**Hand-over after the visit: robot arm that prints circuits**

The customer makes electronic housings and wants to print conductive tracks straight onto their curved faces. They need a floor-mounted six-axis robot arm carrying a circuit-printing head. The head must look at the part, touch it to find its height, and print.

**Arm**
- Reach 866 mm, from the upright axis to the wrist centre. Payload 5 kg at the tool flange.
- Repeatability ±0.1 mm.
- At least 300° of swing about the base. The three main joints must reach 180°/s, the three wrist joints 340°/s.
- At most 360 mm wide when it points straight ahead, because arms will stand side by side. At most 70 kg with its head.
- If power fails it must hold its load. It must still know its position after six months switched off.
- No cable may hang outside the arm between the base and the wrist.

**Head**
- It prints downward, sideways and overhead without dripping.
- While one instrument works at the surface, the others stay at least 4 mm further back.

**Must fit**
- Floor plate: four M12 anchors on a 200 mm square.
- Tool flange: ISO 9409-1-31.5-4-M5, since they will also mount tools of their own.
- Their control cabinet, which stands apart: 200 V three-phase for the motors, 1,440 W of motor rating in all, and 24 V for brakes and tool.

**Surroundings**
A clean, dry indoor assembly room. No washdown, and no cleanroom class is asked for.

**Business**
About 400 arms a year. A middle-priced product: cost counts, but not ahead of accuracy. Processes and suppliers are open.

---

**What the reach and the load ask for**

I number the joints J1 to J6 from the floor. J2 stands 100 mm ahead of J1, the lower arm is 370 mm long, and the forearm is 390 mm long with its axis 70 mm above J3. Stretched out, that gives 100 + 370 + √(390² + 70²) = 866 mm.

The hard case is J2 with the arm level. The flange is then 370 + 396 + 72 = 838 mm away, so the payload alone takes 5 × 9.81 × 0.838 = 41 N m. With the links and the printing head I estimate about 124.5 N m. That sets J2's drive, and it makes every gram beyond the elbow expensive.

**Keeping the shoulder under 360 mm**

J2's motor and reducer, with the flange between them, are 187 mm long. Hung beside the 170 mm wide lower arm they would make 357 mm before any wall or cover. So they lie on the axis, inside the arm's lower barrel and between two lobes of the shoulder, with the motor's tail reaching into the hollow of one lobe. Over the two end covers the shoulder is 321 mm wide.

The reducer's crossed roller bearing locates J2 at one lobe. At the other, a 100 mm bore ball bearing slides on a hollow journal, so the two supports don't fight. The journal's 95 mm bore also lets the motor out, whose flange is 80 mm over its corners.

**A clear way for the cables**

Thirteen cables rise from the base. A motor on J1's axis would block them, so the J1 motor stands behind the axis and drives a hollow reducer through a 24:80 spur pair. The cables pass through a 32 mm tube in the middle and fill 40% of it.

At J3, a motor and reducer on the axis would need 118 + 44 = 162 mm, but the cheeks of the fork are 119.5 mm apart. The motor therefore sits in the lower arm and drives by belt, and the cables pass through the opposite cheek. J4 has a hollow reducer with a 20 mm tube.

Twist decides the cable. J2 turns 107.5° either way from mid-travel over about 170 mm of free length: 107.5 / 0.17 = 632°/m. Common cable for 180 to 360°/m would fail, so I specify 720°/m. At J1 a loose loop in the base shares the twist.

**Motors back from the wrist**

A J6 motor behind the flange would need 86 mm for itself and 25 mm for its reducer, against 72 mm from the J5 axis to the flange now. Moving the payload only the extra 39 mm outward adds 5 × 9.81 × 0.039 = 1.9 N m at J2, which has almost nothing to spare. So the J5 and J6 motors lie in the forearm and drive by belt. J6's shaft runs through J5's hollow reducer to a pair of spiral mitre gears. Turning J5 then also turns J6 slightly, and the controller must cancel that.

**Torque and speed, joint by joint**

J1 to J3 have 400 W motors of 1.27 N m, J4 to J6 have 80 W motors of 0.25 N m: 1,440 W together.

- J1, 120:1, 98 N m rated and 245 peak. It lifts nothing; the payload's inertia at full stretch is 5 × 0.938² = 4.4 kg m².
- J2, 120:1, 125 N m rated. The motor gives 1.27 × 120 = 152 N m before losses. The need is about 124.5.
- J3, 100:1, 67 N m rated, against an estimated 47.
- J4 and J5, 80:1, 15 N m rated. At the flange the payload takes 5 × 9.81 × 0.072 = 3.5 N m.
- J6, 62.5:1, 5.4 N m rated, enough for 5 kg held 110 mm off its axis.

The speeds are 200, 200, 260, 380, 380 and 510°/s. At 510°/s the J6 reducer's input turns at 85 × 100 = 8,500 rpm, exactly its limit.

**Castings for 400 a year**

The links are hollow, with bearing seats on several sides. Sand casting suits this volume: patterns cost little, while die-casting tools for so many large shapes would not pay back. Moving links are aluminium A356, with main walls of 4.5 to 7 mm from shoulder to forearm. The base is cast iron, since its weight loads no joint. Most skins have draft, and seats are machined afterwards. Where a face stays as cast, the next link passes it by more than the casting's tolerance; the shoulder's lobes stand 2.5 mm off the lower arm.

Flat covers and motor plates are laser cut, and bearing housings, journals and tubes are turned. Warm aluminium lets go of a pressed steel ring, so the two large ball bearings are also held by screwed clamp rings.

**Three instruments on one frame**

A turret would bring each instrument to the same point, but the idle ones would stick out sideways, and the camera with its lens and mirror is 189 mm long. I set them side by side instead: a fixed camera with a mirror tip, and a print head and a touch probe each on a 10 mm lift. The probe's finger sits on a 3 mm sprung slide. With the probe lowered and its finger pushed fully in, the finger still stands 4.9 mm ahead of the camera's tip.

The ink cartridge screws into the back of the print head, with its regulator about 25 mm from the nozzles. Set to -12 mbar, it should keep them between -8 and -16 mbar in any attitude.

**Bought parts**

Motors with brakes and absolute encoders, reducers, belts, bearings, seals, mitre gears, connectors and the tool's instruments are bought. A 2 Ah battery behind the connector panel feeds the encoders 0.3 mA: 2,000 / 0.3 = 6,700 hours, or about nine months.

**Building and servicing it**

The arm grows from the base up, and the harness is drawn in link by link. J3 and J4 drives go in before the forearm. The wrist is built on a bench. Slotted motor plates tension the belts.

Five leads unplug under the elbow's rear cap, so the forearm and J4's reducer come off without cutting a wire. The panel draws out with battery and cable tie together. Gauge keys and pins set the joints' zeros.

**Check against the brief**

- Reach: met, 866 mm.
- Payload: to be tested. J2 has about 0.5 N m in hand by estimate, with the load's centre at the flange. A centre 10 mm further out uses that up, so this is the arm's tightest point. Most loads reach further, so before release J2 needs more rated torque or lighter links.
- Repeatability: to be tested. Each J1 gear's teeth are thinned by 0.08 mm, and that play alone gives 0.16 / 50 / 36 × 866 = 0.08 mm at full reach.
- Swing: met, 340°.
- Speeds: met by the drives' ratings, at least 200°/s against 180 and 380 against 340. Lifting the full load at 180°/s takes 124.5 × 3.14 = 391 W at J2 before losses, so it can't be continuous, and short lifts are to be tested.
- Width: met, 321 mm.
- Mass: to be weighed. It is specified at 64 kg with the head, the sum of the pieces, against 70 allowed.
- Holding without power: each of the six joint motors has a spring-applied brake; to be tested at full load.
- Position memory: met, about nine months switched off in all from a new battery. Once three of them are used, it must be changed before a six-month stop.
- Cables inside: missed at the end. The tool's lead comes out at the forearm's front, about 65 mm short of the wrist's centre, and runs outside from there, tied only to the wrist's cap and the tool's spine. J6's shaft takes up J5's hollow, so a way inside would need a new wrist; before release the customer must say whether this short stretch may stay outside.
- No dripping: to be tested.
- Idle instruments: met when probe or print head works, 4.9 mm at the least. Missed if the camera must come right up to the surface: it has no lift, and the raised probe ends only 2 mm behind its tip. The customer must say whether it may look from a distance; if not, it needs a lift of its own.
- Floor, flange and supply: met, with four 14 mm holes for M12 on a 200 mm square, an ISO 9409-1-31.5-4-M5 flange, 1,440 W of motors at 200 V, and 24 V for brakes and tool.
- Surroundings: met. The room is clean and dry, and the covers close on gaskets or sealant.
- Price: not costed; quotes for 400 a year are needed first.

Other weak spots: the harness at J2 uses 88% of its twist rating, and its life needs a cycling test. J1's end stop is sized for the drive's push, not for a full-speed crash, and an arm that breaks through it could strike someone. Before release its pin, buffer and lug, and the shoulder's boss that holds the pin, must be made to stop the fully loaded arm from 200°/s at full reach. The model still has the stop sized only for the drive's push, and the tool's lead still runs outside at the wrist. The camera can meet the lower arm near J3's lower end, so the controller needs a tool limit that stops the arm before the two touch. The model has only the joints' own limits yet; this one must be worked out and set before release.

design.py (build123d, millimetres) builds the pieces and their assembly, and ends with product, the parts list, where each made piece names the folder of its shop programs. Its other words: bodies: what moves as one, the first standing still; joins: how the copies of a body hold; joints: a tree, each at 0 in the pose drawn; holds_by: the pair that keeps a setting, or hand, or load; stops: copies that meet at the end of a range; couples: gears, screws, belts and cables; cables: drawn only; order: each copy with the way it comes from, and how far; show: about six seconds of the product at work; stands: false if it is held, hung or bolted down; mounted: what a wall, door or bench holds; yearly: how many are made in a year; spec: the ratings, loads, sizes and flows of such a product; drives: what moves each axis; tools: tool points with their payload; unit: two parts of one bought reducer or screw. Part 1 of 4:

FILE: design.py
import math
from bisect import bisect
from collections import namedtuple
from functools import cache
from itertools import accumulate
from types import SimpleNamespace as Sizes

from build123d import *


# ======== Places. A place's +z points out of the metal, toward the tool or driver.
def on_x(x, y=0, z=0, way=1):
    return Location(Plane((x, y, z), x_dir=(0, way, 0), z_dir=(way, 0, 0)))


def on_y(y, x=0, z=0, way=1):
    return Location(Plane((x, y, z), x_dir=(-way, 0, 0), z_dir=(0, way, 0)))


def on_z(z, x=0, y=0, way=1):
    return Location(Plane((x, y, z), x_dir=(1, 0, 0), z_dir=(0, 0, way)))


def up(place, by):
    return place * Pos(0, 0, by)


def spread(place, d, angles):
    return [place * Rot(0, 0, a) * Pos(d / 2, 0, 0) for a in angles]


def ring(place, d, count, start=0):
    return spread(place, d, [start + 360 * k / count for k in range(count)])


def corners(place, wide, high):
    return [place * Pos(u * wide / 2, v * high / 2, 0) for u, v in ((-1, -1), (1, -1), (1, 1), (-1, 1))]


Bolts = namedtuple("Bolts", "places size length grip")  # places on the tapped face; grip: what lies under the head
Seat = namedtuple("Seat", "place steps")  # a stepped bore: (diameter, depth from the place)
HERE, FLIP = Location(), Rot(180, 0, 0)

# ======== Shop sizes
PITCH = {2.5: 0.45, 3: 0.5, 4: 0.7, 5: 0.8, 6: 1, 8: 1.25, 10: 1.5}  # ISO 261 coarse
CLEAR = {2.5: 2.9, 3: 3.4, 4: 4.5, 5: 5.5, 6: 6.6, 8: 9}  # ISO 273 medium
HEAD = {2.5: 4.5, 3: 5.5, 4: 7, 5: 8.5, 6: 10, 8: 13}  # ISO 4762
KEY = {2.5: 2, 3: 2.5, 4: 3, 5: 4, 6: 5, 8: 6}
HEXAGON = {3: 5.5, 4: 7}  # ISO 272, across a spacer's flats
FIT = 0.04  # comes off every spigot and shaft that slips into its hole; twice off the large ones
SEAT_PRESS, SHAFT_PRESS = 0.02, 0.01  # only one ring of a bearing is pressed: its seat is smaller or its shaft larger; its C3 clearance allows for that
SMALL_SEATS = {6: 6.008, 8: 8.009}  # shafts in the miniature bearings, m5
FLOAT = 1  # end room of the ring that slides
KEYS = {14: Sizes(wide=5, floor=4, top=9, way=9.3), 8: Sizes(wide=2, floor=2.8, top=4.8, way=5)}  # DIN 6885 A by shaft; seat, key and keyway from the axis
NOTCH, ZERO_PIN = Sizes(long=10, wide=4, deep=3, corner=1.6), 5  # an axis is at its zero when a gauge key drops into both of its notches, or a gauge pin through both holes
RUN = 0.1  # between the parts of a bought unit
LEAD = 0.5  # lead-in chamfer
EDGE_BREAK = 0.3  # round each cut face of a casting
DOWEL_PLAY = 0.4  # beside a pilot, a dowel's slot is so much longer than wide, toward the axis: it clocks, and the pilot centres
DIAMOND = Sizes(head=5.5, land=1.8)  # a diamond pin does the same in a round hole
DRAFT = 2
SHEET, PLATE, RETAINER = 2, 5, 1.5
GASKET_SHEET, GASKET = 1.2, 1  # as cut, and as squeezed
RUBBER_PRESS = 0.4  # on the diameter of a seal's lip and of a motor's cable strap
PLUG_HEAD, PLUG_LONG, SCREW_RECESS = {6: 10, 10: 15}, 6, 8

# ======== Skeleton and pose
J2_HEIGHT = 400
J2_AHEAD, ARM_LENGTH, ELBOW_OFFSET, FOREARM_LENGTH, FLANGE_DROP = 100, 370, 70, 390, 72
LEAN = 22  # lower arm, back from upright
RAISE = 25  # forearm, above level
TILT = 37  # tool, forward of plumb
SPIN = -45  # tool, about its own axis
J2_TRAVEL, J3_TRAVEL = (125, -90), (75, -200)  # forward and back: the lower arm from upright, the forearm from square to it
OVERRUN = 1.5  # from the controller's limit to the stop pad
IN_ARM = Pos(0, -J2_AHEAD, J2_HEIGHT) * Rot(-LEAN, 0, 0)
IN_ELBOW = IN_ARM * Pos(0, 0, ARM_LENGTH) * Rot(LEAN - RAISE, 0, 0)
IN_FOREARM = IN_ELBOW * Pos(0, -FOREARM_LENGTH, ELBOW_OFFSET)
IN_WRIST = IN_FOREARM * Rot(RAISE - TILT, 0, 0)
IN_TOOL = IN_WRIST * Pos(0, 0, -FLANGE_DROP) * Rot(0, 0, SPIN)

# ======== Servo motors: face at z = 0, shaft along +z, sockets on +y
LARGE = Sizes(name="400 W", side=60, corner=80, flange=7, pilot=50, pilot_high=3, circle=70, screw=5, shaft=14, shaft_long=30, key=(8, 28),
              end_screw=4, stator=66, brake=30, encoder=22, rotor=30, socket_aside=7.5, socket_high=32.5, grams=(850, 350, 400, 100),
              bought="AC servo motor 200 V 400 W 1.27 Nm with shaft seal, 24 V brake and 17-bit absolute encoder")
SMALL = Sizes(name="80 W", side=40, corner=53, flange=5, pilot=30, pilot_high=2.5, circle=46, screw=3, shaft=8, shaft_long=25, key=(6, 22),
              end_screw=0, stator=46, brake=24, encoder=16, rotor=18, socket_aside=5, socket_high=20.5, grams=(280, 90, 160, 40),
              bought="AC servo motor 200 V 80 W 0.25 Nm with shaft seal, 24 V brake and 17-bit absolute encoder")
MOTOR_PLUGS, PLUG_HIGH, PLUG_TONGUE, PLUG_BARB = {"Power plug": (14, 20), "Encoder plug": (8, 12)}, 10, 4, 0.4  # across and along the motor
PLUGS = MOTOR_PLUGS | {"Wrist power plug": (9, 10), "Wrist signal plug": (7, 9)}  # each of these two passes the J4 guard tube beside the four other leads
SOCKET_PROUD, SOCKET_LONG = 4, 16

# ======== Ball bearings and oil seals (bore, outside, width)
BEARINGS = {"6820": (100, 125, 13), "6813": (65, 85, 10), "6808": (40, 52, 7), "6706": (30, 37, 4), "6705": (25, 32, 4), "6902": (15, 28, 7), "6702": (15, 21, 4),
            "628": (8, 24, 8), "688": (8, 16, 5), "686": (6, 13, 5)}
# Warm aluminium lets go of a pressed steel ring, so a flush clamp ring squeezes each of these outer rings, which stands proud, against its shoulder. All other seats are H7.
CLAMP_THICK, CLAMP_NIP, COUNTERSINK = 3, 0.2, 6.72  # ISO 10642 M3
CLAMPS = {"6820": Sizes(d=148, recess=149, circle=135, count=8, notch=0), "6813": Sizes(d=106, recess=112, circle=94, count=6, notch=9)}
ABUTMENT = {name: round(outside - (outside - bore_d) / 4) for name, (bore_d, outside, _) in BEARINGS.items()}  # the hole in what an outer ring stops on
TUBE_SEAL, SHAFT_SEAL, J3_SEAL = (35, 45, 7), (25, 35, 7), (18, 24, 4)
QUILL_SEALS = {"J4 belt seal": (40, 47, 4), "J4 end seal": (30, 37, 4), "J5 belt seal": (28, 35, 4), "J5 end seal": (15, 21, 3)}  # springless, for low drag
J3_SPACER, J6_SPACER = (15, 18, 2), (8, 10, 3)


def clamp_holes(bearing, place=HERE):
    c = CLAMPS[bearing]
    return ring(place, c.circle, c.count, 180 / c.count)


def clamped_seats(bearing, face):
    """The clamp ring's recess, and the bearing's seat in its floor."""
    (_, outside, wide), deep = BEARINGS[bearing], CLAMP_THICK + CLAMP_NIP
    return Seat(face, [(CLAMPS[bearing].recess, deep)]), Seat(up(face, -deep), [(outside - SEAT_PRESS, wide - CLAMP_NIP)])


def clamp_bolts(bearing, seat):
    return Bolts(clamp_holes(bearing, seat.place), 3, 10, CLAMP_THICK + CLAMP_NIP)


# ======== Strain wave units: input face at z = 0, output face at z = long
UNIT2 = Sizes(name="J2", d=138, flange=24, body=113, long=57, circle=125, screw=6, count=12, start=15, tapped=False, recess=90, spline=82, ring=(100, 2),
              out=80, out_circle=60, out_screw=8, out_angles=range(0, 360, 45), pin=6, pin_at=22.5, block=20, centre=26, wave=(7, 22), shaft=14, flat=0, hub=8, dish=None, end_screw=4, hollow=0,
              ratio=120, grams=(1900, 1000, 300), bought="strain wave reducer size 32, 120:1, with crossed roller bearing and oil seal")
UNIT3 = Sizes(name="J3", d=107, flange=20, body=86, long=44, circle=96, screw=5, count=8, start=0, tapped=True, recess=70, spline=64, ring=(78, 2),
              out=58, out_circle=42, out_screw=6, out_angles=range(0, 360, 45), pin=6, pin_at=22.5, block=15, centre=20, wave=(7, 22), shaft=14, flat=6, dish=(38, 10.5), end_screw=4, hollow=0,
              ratio=100, grams=(950, 290, 260), bought="strain wave reducer size 25, 100:1, with crossed roller bearing and oil seal")
UNIT4 = Sizes(name="J4", d=90, flange=12, body=70, long=34, circle=80, screw=3, count=8, start=22.5, tapped=False, recess=0, spline=54, ring=None,
              out=60, out_circle=44, out_screw=3, out_angles=range(0, 360, 30), pin=3, pin_at=15, block=12, centre=BEARINGS["6706"][1], wave=(3, 13), hollow=30, wave_circle=35, wave_screw=16,
              ratio=50, grams=(580, 180, 115), bought="hollow strain wave reducer size 20, 50:1, 25 Nm (56 peak), with crossed roller bearing and oil seal")
UNIT5 = Sizes(name="J5", d=80, flange=6, body=64, long=18.5, circle=72, screw=3, count=10, start=0, tapped=False, recess=0, spline=44, ring=None,
              out=52, out_circle=39, out_screw=3, out_angles=(0, 45, 135, 180, 225, 315), pin=4, pin_at=90, block=9, centre=BEARINGS["6702"][1], wave=(1, 6), hollow=15, wave_circle=20, wave_screw=10,
              ratio=100, grams=(230, 150, 40), bought="flat hollow strain wave reducer size 17, 100:1, 16 Nm (37 peak), 7300 rpm, with crossed roller bearing and oil seal")
UNIT6 = Sizes(name="J6", d=55, flange=22, body=0, long=25, circle=49, screw=3, count=6, start=30, tapped=False, recess=0, spline=35, ring=None,
              out=38, out_circle=32, out_screw=3, out_angles=(22.5, 90, 157.5, 202.5, 270, 337.5), pin=4, pin_at=180, block=9, centre=12, wave=(4, 12), shaft=8, flat=3.5, dish=None, end_screw=3, hollow=0,
              ratio=100, grams=(220, 90, 40), bought="flat strain wave reducer size 14, 100:1, 5.4 Nm (19 peak), 8500 rpm, with crossed roller bearing and oil seal")
OUTPUT_PROUD, RECESS_DEEP, CUP_WALL, DOWEL_LONG = 3, 3, 0.6, 12


def output_holes(unit, place):
    return spread(place, unit.out_circle, unit.out_angles)


def output_pin(unit, place):
    return spread(place, unit.out_circle, [unit.pin_at])[0]


def wave_bolts(unit, shoulder):
    """The screws that hold a hollow wave generator on its pulley's shoulder."""
    return Bolts(ring(shoulder, unit.wave_circle, 4), 2.5, unit.wave_screw, unit.wave[1] - unit.wave[0])


# ======== J1: hollow cycloidal unit and its spur stage
UNIT1 = Sizes(d=147, body=110, flange=(14, 34), long=48, circle=135, carrier=96, carrier_circle=84, hollow=37, shaft=46, hub=62, hub_top=52, pilot=42,
              gear_circle=53, pin=6, pin_at=30, ring=(116, 2), ratio=36, grams=(2000, 2200, 400),
              bought="hollow cycloidal reducer 147 mm, bore 37, 36:1, with angular bearing pair and oil seal")
MODULE, WHEEL_TEETH, PINION_TEETH, BACKLASH = 1.25, 80, 24, 0.08
WHEEL_WIDE, PINION_WIDE, PINION_HUB, PINION_LONG, PINION_AT, PINION_SCREW = 10, 12, 25, 20, 9, 4.5
J1_MOTOR_Y = MODULE * (WHEEL_TEETH + PINION_TEETH) / 2

# ======== HTD belts and pulleys
# ISO 13050 H5M and H3M grooves: a round root, flanks that open outward, and rounded tips
HTD5 = Sizes(pitch=5, under=0.57, root=1.6, tip=0.5, deep=2.2, wide=9, back=1.7, face=10, rim=1.5)
HTD3 = Sizes(pitch=3, under=0.38, root=0.95, tip=0.3, deep=1.3, wide=6, back=1.2, face=7, rim=1)
GROOVE_FLANK = 7
J3_TEETH, WRIST_TEETH, J4_TEETH, J5_TEETH, MOTOR_TEETH = 24, 25, 40, 32, 40
RIM_OVER = 4  # a pulley's rim over its teeth, on the diameter
J3_CENTRES, J4_CENTRES, J5_CENTRES, J6_CENTRES = 205, 143, 112.5, 173
MITRE = Sizes(module=1, teeth=20, spiral=35, face=4, hub=16, back=22.5, bore=8, flat=3.5, screw_at=17, screw=(3, 5))

# ======== Base
FOOT, FOOT_HIGH, FOOT_HOLES, FOOT_HOLE, FOOT_SPOT, FOOT_DOWEL, FOOT_DOWEL_X = 240, 18, 200, 14, (25, 1.5), 8, 76
COLUMN, COLUMN_TOP, BASE_HIGH, BASE_WALL = 216, 206, 140, 7
DECK, DECK_UNDER, WELL, HATCH = 118, 105, 188, 150
BOX_WIDE, BOX_BACK, BOX_HIGH = 156, 162, 130
PANEL = on_y(BOX_BACK, 0, 68)
PANEL_SIZE, PANEL_WINDOW, PANEL_THICK = (132, 108), (110, 86), 4
BOX_ROOM = (PANEL_SIZE[0] + 2, PANEL_SIZE[1] - 4, 8)
BOX_PLAN = [(22, 110, 20), (BOX_ROOM[0] / 2, 86, 5), (BOX_ROOM[0] / 2, BOX_BACK - 10)]  # half of the room behind the panel, which follows the column
STOP_RADIUS, STOP_LUG, STOP_LUG_HIGH = 135, (14, 36), 154  # J1's stop: a sleeved pin under the shoulder meets this lug at 171 either way
STOP_PIN, STOP_SLEEVE = Sizes(d=16, head=20, head_high=2, seated=32, tight=0.04), (16, 28, 20)
J1_PIN = spread(on_z(DECK), UNIT1.carrier_circle, [UNIT1.pin_at])[0]
BASE_NOTCH = on_z(BASE_HIGH, COLUMN_TOP / 2)
TUBE1 = Sizes(d=35, bore=32, flange=44, thick=3, below=15, above=85)
BASE_SEAT = Seat(on_z(DECK + 2), [(UNIT1.body, 2), (TUBE1.flange, 2 + TUBE1.thick), (TUBE1.d + 1, 16)])
HATCH_SEAT = Seat(on_z(0, way=-1), [(176, 7)])
HATCH_CIRCLE = 163
HATCH_BOLTS = Bolts(ring(on_z(7, way=-1), HATCH_CIRCLE, 4, 45), 4, 10, SHEET)
CARRIER_BOLTS = Bolts(ring(on_z(DECK, way=-1), UNIT1.carrier_circle, 6), 8, 25, 11)
PANEL_HOLES = [(u * 60.5, v * 48.5) for u in (-1, 0, 1) for v in (-1, 1)]
PANEL_BOLTS = Bolts([PANEL * Pos(*p) for p in PANEL_HOLES], 4, 12, PANEL_THICK + GASKET)
POWER_SOCKET = Sizes(at=(-26, -20), body=37, flange=46, holes=38.1)  # MIL-DTL-38999, shell 25
SIGNAL_SOCKET = Sizes(at=(26, -20), body=31, flange=39.7, holes=31.75)  # MIL-DTL-38999, shell 21
SOCKETS = (POWER_SOCKET, SIGNAL_SOCKET)
BOARD_AT, BOARD_SIZE, BOARD_HOLES, BOARD_THICK, SPACER = (26, 22), (50, 32), (42, 24), 1.6, 8
BATTERY, BATTERY_AT, BATTERY_HOLES, EARTH_AT, SOCKET_DEEP = (36, 18), (-30, 23), 28, (0, -2), 16
SOCKET_SCREWS = [p for s in SOCKETS for p in corners(Pos(*s.at), s.holes, s.holes)]
BOARD_SCREWS, BATTERY_SCREWS = corners(Pos(*BOARD_AT), *BOARD_HOLES), ring(Pos(*BATTERY_AT), BATTERY_HOLES, 2, 90)
BASE_EARTH = on_z(DECK_UNDER - 2, 0, 58, -1)
BASE_FLOOR, FLOOR_ROUND = FOOT_HIGH - 2, 3  # the harness loop slides on this floor, and over its edge at the hatch
TIE_POST = Sizes(at=(0, -35), long=70, screw=4)  # on the panel, so that the tie comes out with it

# ======== Cables and their ties
# Robot torsion cable with ETFE cores and a PUR jacket, rated for 720 degrees of twist a metre either way. 400 W: 4 x 0.75 + 2 x 0.25 mm2. 80 W: 4 x 0.5 + 2 x 0.25. Encoders: 3 screened pairs of 0.2
# Tool: 4 screened pairs of 0.14, one each for 24 V, the camera, the bus of lifts and head, and the touch sensor
HEAVY_CABLE, CABLE = 6, 5.5
CABLE_PITCH, PIN_PITCH = HEAVY_CABLE, 7  # in a bundle, and behind the panel's sockets
ROW_PITCH = CABLE_PITCH * math.sin(math.radians(60))
FAN = Sizes(radius=38, step=10, band=1.2)  # through J2 eleven cables lie side by side round the motor
# A strap holds cables to a motor's side: the half angle that they fill, and its place on the stator. At J2 they lie free from there back through the journal.
STRAPS = {"J1 strap": (12, Pos(0, 0, -63) * Rot(0, 0, 90)), "J2 strap": (5 * FAN.step, Pos(0, 0, -LARGE.stator))}
# A tie: the bundle's width and height, and its middle from the tie's screw
TIES, TIE_EYE = {"Shoulder tie": (37, 11.5, 23, 8), "Arm tie": (24, 11, 17, 11.5), "Elbow tie": (24, 11, 17, 10),
                 "Tail tie": (18, 11, 14, 8.5), "Forearm tie": (18, 11, 14, 14), "Lead tie": (5.7, 5.7, 8, 5.5)}, 3.5
BASE_TIE = Sizes(bundle=27, band=1.5, aside=19, eye=9, wide=4)  # its bundle runs along its screw
JOURNAL_TIE = Rot(0, 0, 211) * Pos(55, -TIES["Shoulder tie"][2]) * Rot(0, 0, 90)
ARM_TIE, ARM_TIE_BOSS = on_x(66.5, TIES["Arm tie"][2], 130) * Rot(0, 0, 180), 11

# ======== Shoulder. Rows: height, front, back, right, left, fullness
TURNTABLE, SHOULDER_DECK, SHOULDER_WALL = 142, 282, 7
SHOULDER_ROWS = [(TURNTABLE, -104, 104, -104, 104, 2), (170, -110, 114, -110, 116, 2.3), (215, -117, 126, -114, 130, 3.5),
                 (250, -118, 129, -116, 132, 4.5), (SHOULDER_DECK, -116, 128, -116, 131, 5)]
SHOULDER_FRAME = Plane((0, 0, 0), x_dir=(0, 0, 1), z_dir=(-1, 0, 0))
BARREL, ARM_HALF = 170, 85
LOBE_GAP = 2.5  # the lobes' inner faces stay as cast
UPRIGHT_IN, TOWER_OUT, DOME_SEAM, CAP_SEAM, JOURNAL_FACE = 94, 126, 128, 114, 97
TOWER = [(-48, 196), (-150, 370), (-72, 470), (36, 408, 30), (78, 408, 14), (84, 290, 60), (56, 196)]
TOWER_WAY = [(-40, 215), (-118, 350), (-70, 458), (38, 396, 6), (40, 382, 6), (70, 382, 10), (75, 290, 50), (52, 215)]
UPRIGHT = [(-40, 200), (-128, 268, 50), (-180, 385), (-45, 445), (20, 404, 30), (78, 404, 14), (78, 280, 40), (40, 200)]
EYE_X, EYE_Y, EYE_HIGH, EYE_BOLT = 110, 56, 406, Sizes(size=8, long=13, collar=20, outside=36, eye=20)  # DIN 580
# With the lower arm laid right back and the forearm 10 degrees forward of upright, the robot hangs level from its two eyes.
EYES, EYE_BOSS = [on_z(EYE_HIGH, s * EYE_X, EYE_Y) for s in (-1, 1)], (26, 30, 27)
STOP_FACE, STOP_BOSS = on_z(158, 0, -STOP_RADIUS, -1), Sizes(half=18, low=156, high=192, root=95)
SHOULDER_NOTCH = on_z(TURNTABLE, COLUMN_TOP / 2, 0, -1)
SPARE_THREADS = [on_z(485, 104, -121), on_y(-112, 62, 248, -1), on_x(-130.5, -26, 240, -1)]  # M6, blanked off
MOTOR_FLOOR, HOOD_FACE, HOOD_WINDOW = 198, 284, (100, 88)
HOOD_FLANGE, HOOD_SIZE, HOOD_HIGH, HOOD_HOLES, COVER_WALL = (138, 100), (110, 96), 42, (125, 60), 4
LID_SIZE, LID_WINDOW, LID_HOLES = (68, 58), (38, 40), (52, 42)
FRONT_LID, SIDE_LID = on_y(-121, -4, 238, -1), on_x(-135, 20, 240, -1)


def on_j2(x, way=1):
    return on_x(x, -J2_AHEAD, J2_HEIGHT, way)


J1_MOTOR = on_z(MOTOR_FLOOR, 0, J1_MOTOR_Y, -1) * Rot(0, 0, 90)
CASE_FACE = DECK + UNIT1.flange[1]
CASE_SEAT = Seat(on_z(TURNTABLE, way=-1), [(UNIT1.d, CASE_FACE - TURNTABLE), (UNIT1.body, 45)])
SEAL_SEAT = Seat(on_z(TURNTABLE + 45, way=-1), [(TUBE_SEAL[1], TUBE_SEAL[2]), (TUBE1.d + 2, 14)])
J1_MOTOR_SEAT = Seat(on_z(MOTOR_FLOOR + 2, 0, J1_MOTOR_Y), [(84, 2), (LARGE.pilot, 6), (38, 35)])
J1_PORTS = [on_z(MOTOR_FLOOR - 4, s * 39, 28) for s in (-1, 1)]  # grease in and out, under the hood
JOURNAL2 = Sizes(flange=130, thick=5, spigot=106, circle=118, bore=95, start=45, jack=90)
HUB = Sizes(flange=120, thick=8, spigot=90, circle=105, pocket=76, web=12)
JOURNAL2_SEAT = Seat(on_j2(-DOME_SEAM, -1), [(134, DOME_SEAM - JOURNAL_FACE), (JOURNAL2.spigot, DOME_SEAM - ARM_HALF)])
HUB_SEAT = Seat(on_j2(CAP_SEAM), [(HUB.spigot, CAP_SEAM - ARM_HALF)])
DOME = Sizes(rim=162, waist=(152, 19), crown=102, high=38, circle=146, grip=4, angles=(52, 108, 170, 232, 322), recess=16)
CAP = Sizes(rim=166, waist=(163, 30), crown=138, high=41, circle=148, grip=8, angles=range(0, 360, 90), recess=12)
CASE_BOLTS = Bolts(ring(on_z(CASE_FACE, way=-1), UNIT1.circle, 8, 22.5), 6, 30, UNIT1.flange[1] - UNIT1.flange[0])
J1_MOTOR_BOLTS = Bolts(ring(J1_MOTOR * FLIP, LARGE.circle, 4, 45), 5, 16, LARGE.flange)
HOOD_BOLTS = Bolts(corners(on_z(HOOD_FACE, 0, J1_MOTOR_Y), *HOOD_HOLES), 4, 12, COVER_WALL)
LID_BOLTS = [Bolts(corners(place, *LID_HOLES), 4, 10, SHEET) for place in (FRONT_LID, SIDE_LID)]
JOURNAL2_BOLTS = Bolts(ring(on_j2(-JOURNAL_FACE, -1), JOURNAL2.circle, 6, JOURNAL2.start), 5, 12, JOURNAL2.thick)
HUB_BOLTS = Bolts(ring(on_j2(CAP_SEAM), HUB.circle, 8, 22.5), 6, 20, HUB.thick)
DOME_BOLTS = Bolts(spread(on_j2(-DOME_SEAM, -1), DOME.circle, DOME.angles), 4, 12, DOME.grip)
CAP_BOLTS = Bolts(spread(on_j2(CAP_SEAM), CAP.circle, CAP.angles), 4, 16, CAP.grip)

# ======== Lower arm: origin on J2, z toward J3
RAIL_DEEP, RAIL_IN, PANEL_DEEP, PANEL_HALF = 50, 64, 40, 50
CROTCH, CROTCH_ROUND, CHEEK_IN, LOBE, ARM_WALL = 218, 26, 60, 146, 6
CHANNEL_HALF, CHANNEL_FROM, LOBE_FLOOR, LOBE_ROOM = 34, 97, 66, 122
J2_OUTPUT, ADAPTER_THICK, BARREL_WEB, BARREL_ROOM = 84, 12, 14, 157
J2_INPUT = J2_OUTPUT - UNIT2.long
J2_FACE = J2_INPUT - ADAPTER_THICK
J2_MOTOR = on_x(J2_FACE) * Rot(0, 0, 90)
J3_LEDGE, J3_MOTOR_Z, J3_PULLEY = 54, ARM_LENGTH - J3_CENTRES, 71
J3_MOTOR = on_x(-J3_LEDGE, 0, J3_MOTOR_Z, -1) * Rot(0, 0, 180)
J3_PLATE, J3_PLATE_SHIFT, J3_SLOTS, SLOT_PLAY = (67, 112), 8, (52, 94), 3  # the slots lie outside the belt's strands
J3_POCKET = on_x(-J3_LEDGE, 0, J3_MOTOR_Z - J3_PLATE_SHIFT, -1)
J3_POCKET_SIZE = (2 * CHANNEL_HALF + 1, 118)
UNIT2_SEAT = Seat(on_x(J2_INPUT + UNIT2.flange), [(UNIT2.d, UNIT2.flange + ADAPTER_THICK)])
RING2_SEAT, BEARING2_SEAT = clamped_seats("6820", on_x(-ARM_HALF, way=-1))
JOURNAL3 = Sizes(flange=94, thick=4, spigot=70, circle=83, bore=58, jack=30)
LINER = 1.5  # the wall of the acetal liner that covers each journal's bore and flange
INPUT_HOUSING_THICK = 3
FORK = (-59, 60.5)  # the cheeks' inner faces
UNIT3_RECESS, FORK_SHIFT = UNIT3.d + 0.4, 1.7  # the elbow enters the fork this far aside, clear of its O-ring, and then steps into the recess
J2_ZERO, J3_ZERO, ZERO_BOSS = Rot(0, 0, -60) * Pos(79, 0), Pos(52, 0), 14  # under the shoulder cap and the far arm cover
ARM_ZEROS = [on_x(ARM_HALF) * J2_ZERO, on_x(LOBE_FLOOR, 0, ARM_LENGTH) * J3_ZERO]
LOBE_SEATS = [Seat(on_x(s * (LOBE_FLOOR + 2), 0, ARM_LENGTH, s), [(112, 2), (UNIT3.recess, 12)]) for s in (-1, 1)]
UNIT2_BOLTS = Bolts(ring(on_x(J2_FACE), UNIT2.circle, UNIT2.count, UNIT2.start), 6, 50, UNIT2.flange + ADAPTER_THICK)
OUTPUT2_BOLTS = Bolts(output_holes(UNIT2, on_j2(J2_OUTPUT)), 8, 25, HUB.web)
UNIT3_BOLTS = Bolts(ring(on_x(-CHEEK_IN, 0, ARM_LENGTH, -1), UNIT3.circle, UNIT3.count), 5, 20, LOBE_FLOOR - CHEEK_IN + INPUT_HOUSING_THICK + RETAINER)
JOURNAL3_BOLTS = Bolts(ring(on_x(LOBE_FLOOR, 0, ARM_LENGTH), JOURNAL3.circle, 6), 4, 10, JOURNAL3.thick)
J3_PLATE_BOLTS = Bolts(corners(J3_POCKET, *J3_SLOTS), 4, 12, PLATE)
COVER_HALF, COVER_FOOT, COVER_SEAM, COVER_GAP = 45, 92, 230, 0.8
UPPER_COVER_HOLES = [(u * 47, ARM_LENGTH + v * 47) for u in (-1, 1) for v in (-1, 1)]
LOWER_COVER_HOLES = [(u * 39.5, z) for u in (-1, 1) for z in (102, 222)]
ARM_COVER_BOLTS = [Bolts([on_x(s * ARM_HALF, *p, s) for p in UPPER_COVER_HOLES + LOWER_COVER_HOLES], 4, 10, SHEET) for s in (-1, 1)]
BUMPER = Sizes(d=16, high=10, stud=5, stud_long=6)
J2_PADS, J3_PADS = ([on_y(s * (RAIL_DEEP - 1), x, z, s) for s in (-1, 1)] for x, z in ((-66, 88), (-71, 285)))
ARM_BUMPERS = J3_PADS + J2_PADS
RAIL_SPOT = Sizes(d=4.5, deep=2)  # a level start for the drill on the rail's rounded edge
RAIL_THREADS = [on_y(RAIL_SPOT.deep - RAIL_DEEP, x, z, -1) for x, z in ((-80, 87), (-81, 279))]  # M3
# Where the pads land: on the shoulder's two lugs, and on two faces of the elbow's lug
J2_STOPS = [Pos(0, -J2_AHEAD, J2_HEIGHT) * Rot(end + math.copysign(OVERRUN, end), 0, 0) * up(pad, BUMPER.high) for end, pad in zip(J2_TRAVEL, J2_PADS)]
J3_STOPS = [Rot(-end - math.copysign(OVERRUN, end), 0, 0) * Pos(0, 0, -ARM_LENGTH) * up(pad, BUMPER.high) for end, pad in zip(J3_TRAVEL, J3_PADS)]
LUG_HALF = 11
J2_LUGS = [Sizes(x=(-78, -54), roots=[(-106, 240), (-88, 278)]), Sizes(x=(-96, -54), roots=[(1, 278), (-33, 278)])]
J3_LUG = Sizes(x=(-30, -80), root=(-103, 51))

# ======== Elbow: origin on J3, the forearm toward -y
ELBOW_HALF, ELBOW_FRONT, CHIN, ELBOW_CORNER, ELBOW_EDGE, ELBOW_WALL = 50, 72, 107, 24, 14, 5
DRUM, DRUM_HALF, NOSE, NOSE_ROOT, NOSE_END, TAIL = 136, 58.5, 102, 110, 142, 75
CHIN_SEAM, CHIN_FACE, CHIN_WALL, BULKHEAD, ELBOW_WAY = 39, 42, 3.5, 8, (78, 15)
CHIN_EARS = 113  # the chin cover's width over its ears, which turn as cast between the cheeks
J4_OUTPUT = NOSE_END + OUTPUT_PROUD
J4_INPUT = J4_OUTPUT - UNIT4.long
J4_PULLEY, J4_BEARING = 63, 68
J4_HOUSING = Sizes(flange=7, d=66, long=J4_INPUT - J4_BEARING, circle=59, way=3, way_at=3, room=(50, 6), web=(43, 3))
J4_FLOOR = J4_INPUT - J4_HOUSING.flange
J3_OUTPUT, ELBOW_WEB = UNIT3.long - CHEEK_IN, 8
J4_MOTOR = on_y(-CHIN_FACE, 0, ELBOW_OFFSET - J4_CENTRES, -1) * Rot(0, 0, -90)
WRIST_PLATE, WRIST_SLOTS, WRIST_SLOT, WRIST_NOTCH = (47, 64), (34, 54), 3.6, (18, 12)
MOTOR_WINDOW, SOCKET_WINDOW = (45, 43), (25, 33)
UNIT3_SEAT = Seat(on_x(J3_OUTPUT - 2, way=-1), [(UNIT3.out, 2)])
# The elbow turns closely round the J3 unit's housing, so this room is bored in one set-up with the pilot
UNIT3_ROOM = Seat(on_x(-DRUM_HALF, way=-1), [(UNIT3.d + 3, DRUM_HALF - CHEEK_IN + UNIT3.flange + 3), (UNIT3.body + 3, DRUM_HALF + UNIT3_SEAT.place.position.X)])
WEB_SEAT = Seat(on_x(J3_OUTPUT + ELBOW_WEB + 2), [(56, 2)])
RING3_SEAT, BEARING3_SEAT = clamped_seats("6813", on_x(DRUM_HALF))
BEARING3_BOSS = (104, 42)  # its diameter, and its face inside the elbow
JOURNAL2_REACH, JOURNAL3_REACH = JOURNAL_FACE - ARM_HALF + CLAMP_THICK, LOBE_FLOOR - DRUM_HALF + CLAMP_THICK  # from flange to bearing
UNIT4_SEAT = Seat(on_y(-NOSE_END, 0, ELBOW_OFFSET, -1), [(UNIT4.d, NOSE_END - J4_FLOOR)])
ELBOW_NOTCH, ELBOW_ZERO = UNIT4_SEAT.place * Rot(0, 0, 90) * Pos(NOSE / 2 + 1, 0), BEARING3_SEAT.place * J3_ZERO
NOSE_PORT, PORT_BOSS, PORT_CAP = on_x(-55, J4_HOUSING.way_at - J4_INPUT, ELBOW_OFFSET, -1), 44, 28
ELBOW_PORT, WEB_PORT = on_z(ELBOW_OFFSET - NOSE / 2 - LEAD, 0, NOSE_PORT.position.Y, -1), on_x(J3_OUTPUT + ELBOW_WEB)
TAIL_FACE, TAIL_OPENING = on_y(TAIL, 0, ELBOW_OFFSET), 76
TAIL_CAP = Sizes(rim=106, waist=(103, 10), crown=62, high=28, circle=89, grip=7, angles=range(45, 360, 90), recess=8)
UNIT4_BOLTS = Bolts(ring(on_y(-J4_FLOOR, 0, ELBOW_OFFSET, -1), UNIT4.circle, UNIT4.count, UNIT4.start), 3, 25, UNIT4.flange + J4_HOUSING.flange)
J4_RETAINER_BOLTS = Bolts(ring(on_z(J4_HOUSING.long), J4_HOUSING.circle, 4), 3, 8, RETAINER)
J4_GREASE_WAYS = [Rot(0, 0, a) * on_x(UNIT4.d / 2, 0, J4_HOUSING.way_at) for a in (0, -90)]  # in the input housing, in line with the two ports
OUTPUT3_BOLTS = Bolts(output_holes(UNIT3, on_x(J3_OUTPUT)), 6, 20, ELBOW_WEB)
J4_PLATE_BOLTS = Bolts(corners(J4_MOTOR, *WRIST_SLOTS), 3, 10, PLATE)
CHIN_BOLTS = Bolts([on_y(-CHIN_FACE, s * 38, ELBOW_OFFSET - J4_CENTRES, -1) for s in (-1, 1)], 4, 25, 18)
TAIL_BOLTS = Bolts(spread(TAIL_FACE, TAIL_CAP.circle, TAIL_CAP.angles), 4, 16, TAIL_CAP.grip + GASKET)
TUBE4 = Sizes(d=23, bore=20, flange=39, thick=2, below=7, above=96)
# The main harness is tied on a post beside J3, and ends at five sockets on a bracket under the elbow cap
ELBOW_RUN, ELBOW_POST_LONG = WEB_PORT * Rot(0, 0, 30), 20
ELBOW_POST = ELBOW_RUN * Pos(-TIES["Elbow tie"][2], 29)
BRACKET_AT, TAIL_LEDGE = TAIL_FACE * Rot(0, 0, 45), 25
HARNESS_BRACKET = Sizes(toe=-35.5, shelf=-20, head=-40, crown=36, arch=(30, 62, 14), relief=8)
BRACKET_EDGE = [(9, HARNESS_BRACKET.toe), (25, -26.5), (25, -12), (35, -2, 4), (35, 13, 4), (26, 27, 4), (10, HARNESS_BRACKET.crown, 4)]  # seen from the tail
BRACKET_HOLES = [Pos(s * 7, -31) for s in (-1, 1)]
HARNESS_BOLTS = Bolts([BRACKET_AT * p for p in BRACKET_HOLES], 3, 8, SHEET)
TAIL_TIE, SOCKET_MOUTH = on_y(HARNESS_BRACKET.shelf, TIES["Tail tie"][2], -10), HARNESS_BRACKET.head + SOCKET_PROUD
WRIST_LEADS = [(f"Wrist {kind}", Rot(0, 0, 30 * k - 60) * Pos(0, 28)) for k, kind in enumerate(("power", "power", "signal", "signal", "signal"))]

# ======== Forearm: origin at the wrist centre, the elbow toward +y. Rows: along, right, left, under, over, fullness
FOREARM_FRONT, NECK, FOREARM_WALL, FOREARM_EDGE = 68, FOREARM_LENGTH - NOSE_END - 1, 4.5, 12  # the front tapers, so that the tool turns past it at both ends of J5
FOREARM_ROWS = [(FOREARM_FRONT, -48, 65, -40, 40, 4.5), (120, -51, 65, -48, 48, 5), (185, -52, 65, -49, 49, 5), (215, -51, 61, -49, 49, 4), (NECK - 6, -48, 48, -48, 48, 2)]
FOREARM_FRAME = Plane((0, 0, 0), x_dir=(0, 1, 0), z_dir=(0, 0, 1))
CHEEK_OUT, CHEEK_INNER, CHEEK_NOSE, CHEEK_HALF, CHEEK_BACK, CHEEK_CORNER = 56, 35.5, 44, 47, 238, 32
WRIST_LEDGE, J5_INPUT, NECK_WEB = 47.5, 49, 9
J5_OUTPUT = J5_INPUT - UNIT5.long
J5_PULLEY, J6_PULLEY = 60, 68.5
J5_HOUSING = Sizes(thick=CHEEK_OUT - J5_INPUT - RETAINER, web=2.3, boss=42, lip=1, sink=6.2)
J5_MOTOR, J6_MOTOR = (on_x(-WRIST_LEDGE, y, 0, -1) for y in (J5_CENTRES, J6_CENTRES))
WRIST_POCKET, WRIST_POCKET_SIZE, POCKET_ROUND = on_x(-WRIST_LEDGE, (J5_CENTRES + J6_CENTRES) / 2, 0, -1), (116, 68), 6.5
UNIT5_SEAT = Seat(on_x(-CHEEK_OUT, way=-1), [(UNIT5.d, CHEEK_OUT - J5_INPUT + UNIT5.flange), (UNIT5.body, CHEEK_OUT - CHEEK_INNER + 2)])
NECK_SEAT = Seat(on_y(NECK), [(UNIT4.out, 2), (TUBE4.flange, 2 + TUBE4.thick)])
ACCESS_HOLE, SOCKET_PLATE, SOCKET_PLATE_SIZE, SOCKET_PLATE_THICK, SOCKET_PLATE_HOLES = 50, on_y(FOREARM_FRONT, way=-1), (58, 57, 7), 3, (44, 44)
SOCKET_PLATE_BOLTS = Bolts(corners(SOCKET_PLATE, *SOCKET_PLATE_HOLES), 3, 10, SOCKET_PLATE_THICK + GASKET)
FOREARM_TIE = on_y(FOREARM_FRONT - GASKET)  # on the back of the socket plate
TOOL_SOCKET, TOOL_PLUG = Sizes(at=(10, -15), thread=12, pitch=1, stem=7, collar=2, nose=10, nose_long=4), Sizes(d=15, high=13, outlet=16, outlet_at=8.5)
NOSE_HOLE, *UNIT5_HOLES = ring(on_x(UNIT5.flange - J5_INPUT, way=-1), UNIT5.circle, UNIT5.count)
UNIT5_BOLTS = Bolts(UNIT5_HOLES, 3, 16, UNIT5.flange + RETAINER + J5_HOUSING.web)
OUTPUT4_BOLTS = Bolts(output_holes(UNIT4, on_y(NECK - 2, way=-1)), UNIT4.out_screw, 16, NECK_WEB - 2)
WRIST_PLATE_BOLTS = [Bolts(corners(place, *WRIST_SLOTS), 3, 10, PLATE) for place in (J5_MOTOR, J6_MOTOR)]
SIDE_COVER_HOLES = [(-UNIT5.circle / 2, 0), (68, 39), (68, -39), (149, 41), (149, -41), (205, 40), (205, -40), (231, 0)]
SIDE_COVER_WALL, BULGE_HIGH, BULGE_SLOPE = 3.5, 26, 16
BULGE = [(-28, -28, 27), (70, -28, 40), (100, -36, 40), (206, -36, 30), (206, 36, 30), (100, 36, 40), (70, 28, 40), (-28, 28, 27)]
SIDE_COVER_BOLTS = Bolts([on_x(-CHEEK_OUT, *p, -1) for p in SIDE_COVER_HOLES[1:]], 3, 10, SIDE_COVER_WALL + GASKET)
NOSE_BOLT = Bolts([NOSE_HOLE], 3, 25, UNIT5_SEAT.steps[0][1] + SIDE_COVER_BOLTS.grip)  # the cover's foremost screw passes through the J5 unit's flange
J5_GREASE = Sizes(angles=(-60, 60), wide=6, inner=18)  # slots in the J5 retainer, from the grease inlet and the air vent to the gear
CHEEK_PORTS = [on_z(s * (CHEEK_NOSE - 0.5), -J5_INPUT - LEAD, UNIT5.d / 2 * math.cos(math.radians(a)), s) for s, a in zip((-1, 1), J5_GREASE.angles)]
FOREARM_LID, FOREARM_LID_SIZE, FOREARM_WINDOW, FOREARM_LID_HOLES = on_z(50, 17, 145), (54, 112), (44, 92), (30, 102)  # over the wrist motors' plugs
FOREARM_LID_BOLTS = Bolts(corners(FOREARM_LID, *FOREARM_LID_HOLES), 3, 8, SHEET)
NECK_NOTCH, CHEEK_NOTCH = NECK_SEAT.place * Rot(0, 0, 90) * Pos(NOSE / 2, 0), on_z(CHEEK_NOSE, -CHEEK_INNER - LEAD)

# ======== Wrist: origin at the wrist centre, the flange toward -z
WRIST_BARREL, WRIST_TIP, WRIST_LEFT, WRIST_RIGHT, WRIST_CAP = 66, 61, 33, 41, 5
CONE_TOP, CONE_END, CONE_DROP, CONE_BLEND, END_RING_DROP = 54, 64, 53.5, 9, 69
GEAR_ROOM, GEAR_WALL = 47, 21
FLANGE = Sizes(d=40, thick=10, circle=31.5, screw=5, pin=5, recess=20, recess_deep=4)  # ISO 9409-1-31.5-4-M5
FLANGE_SINK = 6  # for the M3 heads between the standard's holes
J6_INPUT = FLANGE_DROP - FLANGE.thick - UNIT6.long
GEAR_SEAT = Seat(on_x(WRIST_RIGHT), [(GEAR_ROOM, WRIST_RIGHT + GEAR_WALL)])
OUTPUT5_SEAT = Seat(on_x(-WRIST_LEFT, way=-1), [(UNIT5.out, WRIST_LEFT - J5_OUTPUT)])
CROSS_SEAT = Seat(on_x(-J5_OUTPUT, way=-1), [BEARINGS["628"][1:], (ABUTMENT["628"], 12)])
TAIL_BEARING, TAIL_BOSS = 15, 20  # the cross shaft's far bearing floats in a boss of the wrist cap
TAIL_SEAT = Seat(on_z(TAIL_BEARING - FLOAT - WRIST_RIGHT, way=-1), [(BEARINGS["686"][1], BEARINGS["686"][2] + 2 * FLOAT)])
UNIT6_SEAT = Seat(on_z(-CONE_DROP, way=-1), [(UNIT6.d, CONE_DROP - J6_INPUT + RETAINER)])
J6_SHAFT_SEAT = Seat(on_z(RETAINER - J6_INPUT, way=-1), [(BEARINGS["688"][1], 2 * BEARINGS["688"][2]), (ABUTMENT["688"], 15)])
WRIST_PORT = on_y(WRIST_TIP / 2 + 0.5, -MITRE.screw_at)
END_RING_WEB, WRIST_CAP_CIRCLE, WRIST_CAP_START = 6.5, 54, 40
WRIST_TIE = Pos(-TIES["Lead tie"][2], 0)  # on the cap, its eye on the J5 axis
BARREL_NOTCH, J6_ZERO = OUTPUT5_SEAT.place * Rot(0, 0, 90) * Pos(WRIST_BARREL / 2 + 1, 0), Rot(0, 0, 67.5) * FLIP
RING_NOTCH, FLANGE_NOTCH = J6_ZERO * Pos(FLANGE.d / 2 + 1, 0), J6_ZERO * Pos(FLANGE.d / 2 + 2, 0)
OUTPUT5_BOLTS = Bolts(output_holes(UNIT5, on_x(-J5_OUTPUT)), 3, 16, J5_OUTPUT - GEAR_WALL)
OUTPUT6_BOLTS = Bolts(output_holes(UNIT6, on_z(FLANGE.thick, way=-1)), 3, 12, 6.7)
UNIT6_BOLTS = Bolts(ring(J6_SHAFT_SEAT.place, UNIT6.circle, UNIT6.count, UNIT6.start), 3, 35, RETAINER + UNIT6.flange + END_RING_WEB)
WRIST_CAP_BOLTS = Bolts(ring(on_x(WRIST_RIGHT), WRIST_CAP_CIRCLE, 3, WRIST_CAP_START), 3, 10, WRIST_CAP)

# Each reducer's output is clocked to its link by a dowel
J3_PIN, J4_PIN, J5_PIN, J6_PIN = (output_pin(u, face) for u, face in (
    (UNIT3, on_x(J3_OUTPUT)), (UNIT4, on_y(NECK - 2, way=-1)), (UNIT5, on_x(-J5_OUTPUT)), (UNIT6, on_z(FLANGE.thick, way=-1))))

# ======== Pulleys and shafts: steps are (diameter, length), flats and keys (from, to)
# The J4 and J5 pulleys are their reducers' hollow input shafts. Each runs in one bearing beside its belt and one in the reducer's output, with the wave generator between.
# A lip seal on each side of the gear runs on the hard anodised quill.
J3_COLLAR, J4_JOURNAL, J5_JOURNAL = 5, 29, 17
J4_QUILL = [(UNIT4.hollow - FIT, 5), (UNIT4.hollow + SHAFT_PRESS, J4_JOURNAL - 5), (QUILL_SEALS["J4 belt seal"][0] - FIT, UNIT4.wave[0] + J4_HOUSING.long - BEARINGS["6808"][2]),
            (BEARINGS["6808"][0] + SHAFT_PRESS, BEARINGS["6808"][2]), (43, J4_BEARING - J4_PULLEY)]
J5_QUILL = [(UNIT5.hollow - FIT, 3.5), (UNIT5.hollow + SHAFT_PRESS, J5_JOURNAL - 3.5), (BEARINGS["6705"][0] + SHAFT_PRESS, UNIT5.wave[0] + RETAINER + BEARINGS["6705"][2]),
            (27, J5_HOUSING.lip), (QUILL_SEALS["J5 belt seal"][0], J5_PULLEY - J5_INPUT - RETAINER - BEARINGS["6705"][2] - J5_HOUSING.lip)]
PULLEYS = {"J3 pulley": Sizes(htd=HTD5, teeth=J3_TEETH, bore=LARGE.shaft, quill=[], hub=[], screw=(4, 6)),
           "J4 pulley": Sizes(htd=HTD3, teeth=J4_TEETH, bore=TUBE4.d + 2, quill=J4_QUILL, journal=J4_JOURNAL, hub=[], unit=UNIT4),
           "J5 pulley": Sizes(htd=HTD3, teeth=J5_TEETH, bore=11, quill=J5_QUILL, journal=J5_JOURNAL, hub=[], unit=UNIT5),
           "Wrist pulley": Sizes(htd=HTD3, teeth=WRIST_TEETH, bore=SMALL.shaft, quill=[], hub=[], screw=(3, 5)),
           "Motor pulley": Sizes(htd=HTD3, teeth=MOTOR_TEETH, bore=SMALL.shaft, quill=[], hub=[(20, 6)], screw=(3, 5))}
J3_SHAFT = Sizes(start=-23.5, steps=[(14 - FIT / 2, 13), (15 + SHAFT_PRESS, 15.5), (J3_SEAL[0], 5.3), (14 - FIT, 7.7)], d=14, key=(-22, -12),
                 flat=UNIT3.flat, flats=[(10.3, 18)], end_screw=UNIT3.end_screw)
CROSS_SHAFT = Sizes(start=-TAIL_BEARING - 5, steps=[(SMALL_SEATS[6], 5), (6.9, TAIL_BEARING + 8), (8 - FIT / 2, 14.5), (SMALL_SEATS[8], 8), (10, J6_PULLEY - J5_OUTPUT), (8 - FIT / 2, 8)],
                    d=8, key=(J6_PULLEY + 1, J6_PULLEY + 7), flat=MITRE.flat, flats=[(8, MITRE.back)], end_screw=0)
J6_SHAFT = Sizes(start=8, steps=[(8 - FIT / 2, 17.5), (SMALL_SEATS[8], 10), (10, 5), (8 - FIT, 5.5)], key=None, flat=MITRE.flat, flats=[(8, MITRE.back), (40.5, 46)], end_screw=UNIT6.end_screw)

# ======== Tool: origin on the flange face. Spans are (from, to)
TOP_BLOCK_X, TOP_BLOCK_HALF, TOP_BLOCK_THICK, TOP_BLOCK_BEVEL = (-43, 33), 22, 13, 3
BRACKET_FLANGE, WEB_Y, WEB_X, WEB_STEP, WEB_END = 4, (-13, -1), (-51, 37), -42, -65

WEB_HOLES = [(-25, -33), (6, -33), (0, -45), (-31, -48), (1, -53), (29, -33)]
WEB_SLOT = (-44, -50)
TOOL_HALF, SHELF_THICK, SPINE_X, SPINE_Z = 14, 5, (14, 20), (-45, -172)
CAMERA_X, CAMERA, CAMERA_LONG, CAMERA_NECK, CUBE, LENS_LONG, MIRROR_LONG = -32, 29, 46, 13, 28, 72, 29
C_MOUNT, C_PITCH, MIRROR_THREAD = 25.4, 0.794, 12
LIFT, LIFT_LONG, LIFT_STROKE, LIFT_ROD, LIFT_TABLE, LIFT_HOLES, TABLE_HOLES = 25, 58, 10, 9, 6, (14, 28), 14
HEAD_LIFT, PROBE_LIFT = Pos(SPINE_X[0] - LIFT / 2, 0, -100), Pos(SPINE_X[1] + LIFT / 2, 0, -60) * Rot(0, 0, 180)
TABLE_DROP = LIFT_LONG + LIFT_ROD + LIFT_TABLE
CARRIAGE_X, CARRIAGE_TOP, CARRIAGE_LEG, CARRIAGE_END = (-13, 16), 6, 6, -238
HEAD_X, HEAD_Z, HEAD_HOLES, NOZZLE_END, TRIM_SCREWS = (-7, 18), (-199, -238), (-224, -234), -256, (-204, -214)
HOLDER_X, HOLDER_END, HOLDER_FOOT, HOLDER_TOE, HOLDER_FRONT, HOLDER_BACK = (21, 44), -177, 15, 48, -12, -5
TOE_PAD, TOE_PAD_HIGH, TOE_SLIT = 31, 3, (39, 41)
BLADE_X, GUARD_X, BLADE_TOP, BLADE_END, GUARD_END, BLADE_HOLES = (22, 30.5), (31, 39.5), -160, -257, -252, (-165, -172)
SENSOR = Sizes(wide=9, thick=7, top=-144, case=14, slider=15, travel=3, rail=4, holes=(-147.5, -154.5))  # behind the holder, carrying the finger
SENSOR_AT = on_y(HOLDER_BACK, sum(BLADE_X) / 2)
TOOL_TIE = on_y(TOOL_HALF, sum(SPINE_X) / 2, -98)
JUNCTION, JUNCTION_SIZE = on_y(WEB_Y[1], -9.5, -39), (44, 26, 14)
# The cartridge screws straight into the back of the head, its regulator 25 mm from the nozzles: set to -12 mbar, it holds them at -8 to -16 in any attitude, with silver ink
INK_VALVE = on_y(TOOL_HALF, sum(HEAD_X) / 2, HEAD_Z[1] + 4.5)
FLANGE_BOLTS = Bolts(ring(on_z(0, way=-1), FLANGE.circle, 4, 45), 5, 16, 7.5)
BRACKET_BOLTS = Bolts(corners(on_z(-TOP_BLOCK_THICK, sum(TOP_BLOCK_X) / 2, 0, -1), 64, 35), 4, 10, BRACKET_FLANGE)
WEB_MIDDLE = sum(WEB_Y) / 2
SHELF_BOLTS = Bolts([on_z(WEB_END, x, WEB_MIDDLE, -1) for x in (-14, -6)], 3, 10, SHELF_THICK)
CAMERA_AT, CAMERA_HOLES, CAMERA_HOLES_Y = on_z(WEB_END - SHELF_THICK, CAMERA_X), 20, 8
JUNCTION_BOLTS = Bolts([on_y(WEB_Y[1], *p) for p in WEB_HOLES[:2]], 3, 10, 4)
CAMERA_BOLTS = Bolts(ring(CAMERA_AT * Pos(0, CAMERA_HOLES_Y), CAMERA_HOLES, 2), 3, 8, SHELF_THICK)
SPINE_BOLTS = Bolts([on_x(SPINE_X[0], WEB_MIDDLE, z) for z in (-49, -56)], 3, 8, 2.5)
SPINE_DOWEL = on_x(SPINE_X[0], WEB_MIDDLE, -61.5)
LIFT_BOLTS = [Bolts([lift * on_x(LIFT / 2, 0, -z) for z in LIFT_HOLES], 3, 8, 2.5) for lift in (HEAD_LIFT, PROBE_LIFT)]
TABLE_BOLTS = [Bolts(ring(lift * on_z(-TABLE_DROP, way=-1), TABLE_HOLES, 2, start), 3, 10, CARRIAGE_TOP) for lift, start in ((HEAD_LIFT, 90), (PROBE_LIFT, 0))]
HEAD_BOLTS = Bolts([on_x(HEAD_X[0], 0, z, -1) for z in HEAD_HOLES], 3, 10, CARRIAGE_LEG)
TRIM_BOLTS = Bolts([on_y(-TOOL_HALF, CARRIAGE_X[0] + CARRIAGE_LEG / 2, z, -1) for z in TRIM_SCREWS], 3, 8, 0)  # the head's trim screws, without the slide that they set
SENSOR_BOLTS = Bolts([SENSOR_AT * Pos(0, z) for z in SENSOR.holes], 3, 10, 4)
BLADE_BOLTS = Bolts([SENSOR_AT * Pos(0, z, SENSOR.thick) for z in BLADE_HOLES], 3, 6, SHEET)
GUARD_BOLTS = Bolts([on_y(HOLDER_BACK, sum(GUARD_X) / 2, z) for z in BLADE_HOLES], 3, 8, SHEET)


# ======== Features, used inside BuildPart
CUT = Mode.SUBTRACT
ON_BASE = (Align.CENTER, Align.CENTER, Align.MIN)


def outline(points):
    """A sketch through (u, v) corners; a third number rounds that corner."""
    turn = sum(a[0] * b[1] - b[0] * a[1] for a, b in zip(points, [*points[1:], points[0]]))
    with BuildSketch(mode=Mode.PRIVATE) as sketch:
        Polygon(*[p[:2] for p in (points if turn > 0 else points[::-1])], align=None)
        for u, v, *radius in points:
            if radius:
                fillet(sketch.vertices().sort_by_distance((u, v, 0))[0], radius[0])
    return sketch.sketch


def oblong(wide, high, radius=0):
    return outline([(u * wide / 2, v * high / 2, *([radius] if radius else [])) for u, v in ((-1, -1), (1, -1), (1, 1), (-1, 1))])


def across_flats(size, sides):
    with BuildSketch(mode=Mode.PRIVATE) as sketch:
        RegularPolygon(size / 2, sides, major_radius=False, rotation=180 / sides)
    return sketch.sketch


def prism(place, sketch, high, mode=Mode.ADD, taper=0):
    return extrude(place * sketch, high, taper=taper, mode=mode)


def block(x, y, z, mode=Mode.ADD):
    with Locations([(sum(x) / 2, sum(y) / 2, sum(z) / 2)]):
        Box(abs(x[1] - x[0]), abs(y[1] - y[0]), abs(z[1] - z[0]), mode=mode)


def rod(places, d, long, mode=Mode.ADD):
    with Locations(places):
        Cylinder(d / 2, long, align=ON_BASE, mode=mode)


def turned(profile, place=HERE, mode=Mode.ADD):
    """Revolves (diameter, z) corners about the place's z."""
    return revolve(place * (Plane.XZ * outline([(d / 2, *rest) for d, *rest in profile])), Axis(place), mode=mode)


def flank(steps, z, inward, lead):
    """(diameter, z) corners along (diameter, length) steps, each outside edge chamfered."""
    points = []
    for k, (d, long) in enumerate(steps):
        rise = [inward * (d - steps[j][0]) / 2 if 0 <= j < len(steps) else 9 for j in (k - 1, k + 1)]
        first, last = (min(lead, r / 2, long / 4) if r > 0.4 else 0 for r in rise)
        points += [(d - 2 * inward * first, z)] * (first > 0) + [(d, z + first), (d, z + long - last)] + [(d - 2 * inward * last, z + long)] * (last > 0)
        z += long
    return points


def stepped(outside, inside=None, z=0, lead=LEAD):
    """A turned body from z upward; outside and inside are (diameter, length) steps."""
    top = z + sum(long for _, long in outside)
    if isinstance(inside, (int, float)):
        inside = [(inside, top - z)]
    turned(flank(outside, z, 1, lead) + (flank(inside, z, -1, lead)[::-1] if inside else [(0, top), (0, z)]))


def bore(*seats):
    """Stepped bores, each with a lead-in at its mouth unless its first step is 2 mm deep or less."""
    for place, steps in seats:
        profile, z = [(0, 1), (steps[0][0] + 2 * LEAD, 1), (steps[0][0] + 2 * LEAD, 0)], -LEAD
        if steps[0][1] <= 2:
            profile, z = [(0, 1)], 1
        for d, deep in steps:
            profile += [(d, z), (d, -deep)]
            z = -deep
        turned(profile + [(0, z)], place, CUT)


def drill(places, d, deep):
    rod([up(p, -deep) for p in places], d, deep, CUT)


def thread(places, size, deep):
    """Blind tapped holes, drilled two pitches deeper."""
    drill(places, size, deep)
    drill(places, round(size - PITCH[size] + 0.01, 1), deep + 2 * PITCH[size])


def tap(bolts, through=0):
    if through:
        drill(bolts.places, bolts.size, through)
    else:
        thread(bolts.places, bolts.size, thread_depth(bolts))


def thread_depth(bolts):
    return math.ceil(bolts.length - bolts.grip + 2 * PITCH[bolts.size])


def clear(bolts, sink=0, sink_deep=0):
    """Clearance holes through what the screws clamp, with a counterbore for the head."""
    rod(bolts.places, CLEAR[bolts.size], bolts.grip, CUT)
    if sink:
        rod([up(p, bolts.grip) for p in bolts.places], sink, sink_deep, CUT)


def flat(at, z, wide=30):
    block((at, at + wide), (-wide / 2, wide / 2), z, CUT)


def key_outline(d, span):
    with BuildSketch(mode=Mode.PRIVATE) as sketch:
        SlotOverall(span[1] - span[0], KEYS[d].wide, rotation=90)
    return sketch.sketch


def key_place(d, span):
    return on_x(KEYS[d].floor, 0, sum(span) / 2)


def keyseat(d, span):
    prism(key_place(d, span), key_outline(d, span), d, CUT)


def keyway(d, z):
    block((0, KEYS[d].way), (-KEYS[d].wide / 2, KEYS[d].wide / 2), z, CUT)


def d_bore(d, flat_at, deep):
    with BuildSketch(mode=Mode.PRIVATE) as socket:
        Circle(d / 2)
        with Locations((flat_at + FIT / 2 + d / 2, 0)):
            Rectangle(d, d, mode=CUT)
    prism(HERE, socket.sketch, deep, CUT)


def notch(*places):
    for place in places:
        prism(up(place, -NOTCH.deep), oblong(NOTCH.long, NOTCH.wide, NOTCH.corner), NOTCH.deep + 2, CUT)


def pin_hole(place, d, deep):
    """Blind and reamed."""
    drill([place], d, deep)
    drill([place], d - 0.2, deep + 1)


def dowel_slot(d):
    """Close to the dowel across, and free along x, which points away from the joint's axis."""
    with BuildSketch(mode=Mode.PRIVATE) as sketch:
        SlotCenterToCenter(DOWEL_PLAY, d + FIT)
    return sketch.sketch


def lug_face(stop):
    """The ends (y, z) of the face that a pad lands on, the one nearer the foot of the lower arm first."""
    return [(p.Y, p.Z, 2) for s in (-1, 1) for p in [(stop * Pos(0, s * LUG_HALF)).position]]


def edges_on(part, place):
    """The edges that lie in the place's plane."""
    plane = Plane(place)
    return [e for e in part.edges() if all(abs(plane.to_local_coords(e @ t).Z) < 1e-3 for t in (0, 0.3, 0.6, 1))]


def seam(part, *old):
    """The edges where the bodies meet."""
    return new_edges(*old, combined=part.part)


def cross_section(x, y0, y1, z0, z1, n):
    """A smooth outline across X, widest at z = 0 and drafted from there. n: 2 an ellipse, 6 nearly square."""
    y, half, edges = (y0 + y1) / 2, (y1 - y0) / 2, []
    for high in (z1, z0):
        lean = math.tan(math.radians(DRAFT)) * abs(high)
        turns = [k * math.pi / 400 for k in range(401)]
        rise = [abs(math.sin(t)) ** (2 / n) if 0 < k < 400 else 0 for k, t in enumerate(turns)]
        fine = [Vector(x, y + (half - lean * r) * math.copysign(abs(math.cos(t)) ** (2 / n), math.cos(t)), high * r) for t, r in zip(turns, rise)]
        run = [0, *accumulate((b - a).length for a, b in zip(fine, fine[1:]))]
        spots = [(bisect(run, s := run[-1] * k / 12) - 1, s) for k in range(1, 12)]
        points = [fine[0], *(fine[i] + (fine[i + 1] - fine[i]) * ((s - run[i]) / (run[i + 1] - run[i])) for i, s in spots), fine[-1]]
        ways = [Vector(0, -lean, way * high).normalized() * (run[-1] / 12) for way in (1, -1)]
        edges.append(Edge.make_spline(points, ways, parameters=list(range(13)), scale=False))
    return Wire(edges)


def inset(row, by, along=0):
    return (row[0] + along, row[1] + by, row[2] - by, row[3] + by, row[4] - by, row[5])


def even(rows, count=24):
    """Rows at even steps, on curves that pass through the given ones and never overshoot them."""
    steps = [math.hypot(b[0] - a[0], max(abs(v - u) for u, v in zip(a[1:5], b[1:5]))) for a, b in zip(rows, rows[1:])]
    rates = [[(v - u) / h for u, v in zip(a, b)] for a, b, h in zip(rows, rows[1:], steps)]
    slopes = [rates[0], *([2 * p * q / (p + q) if p * q > 0 else 0 for p, q in zip(a, b)] for a, b in zip(rates, rates[1:])), rates[-1]]
    out = []
    for i in range(count):
        s, k = i * sum(steps) / (count - 1), 0
        while k < len(steps) - 1 and s > steps[k]:
            s, k = s - steps[k], k + 1
        t, h = s / steps[k], steps[k]
        out.append([(1 + 2 * t) * (1 - t) ** 2 * a + t * (1 - t) ** 2 * h * p + t * t * (3 - 2 * t) * b + t * t * (t - 1) * h * q
                    for a, b, p, q in zip(rows[k], rows[k + 1], slopes[k], slopes[k + 1])])
    return out
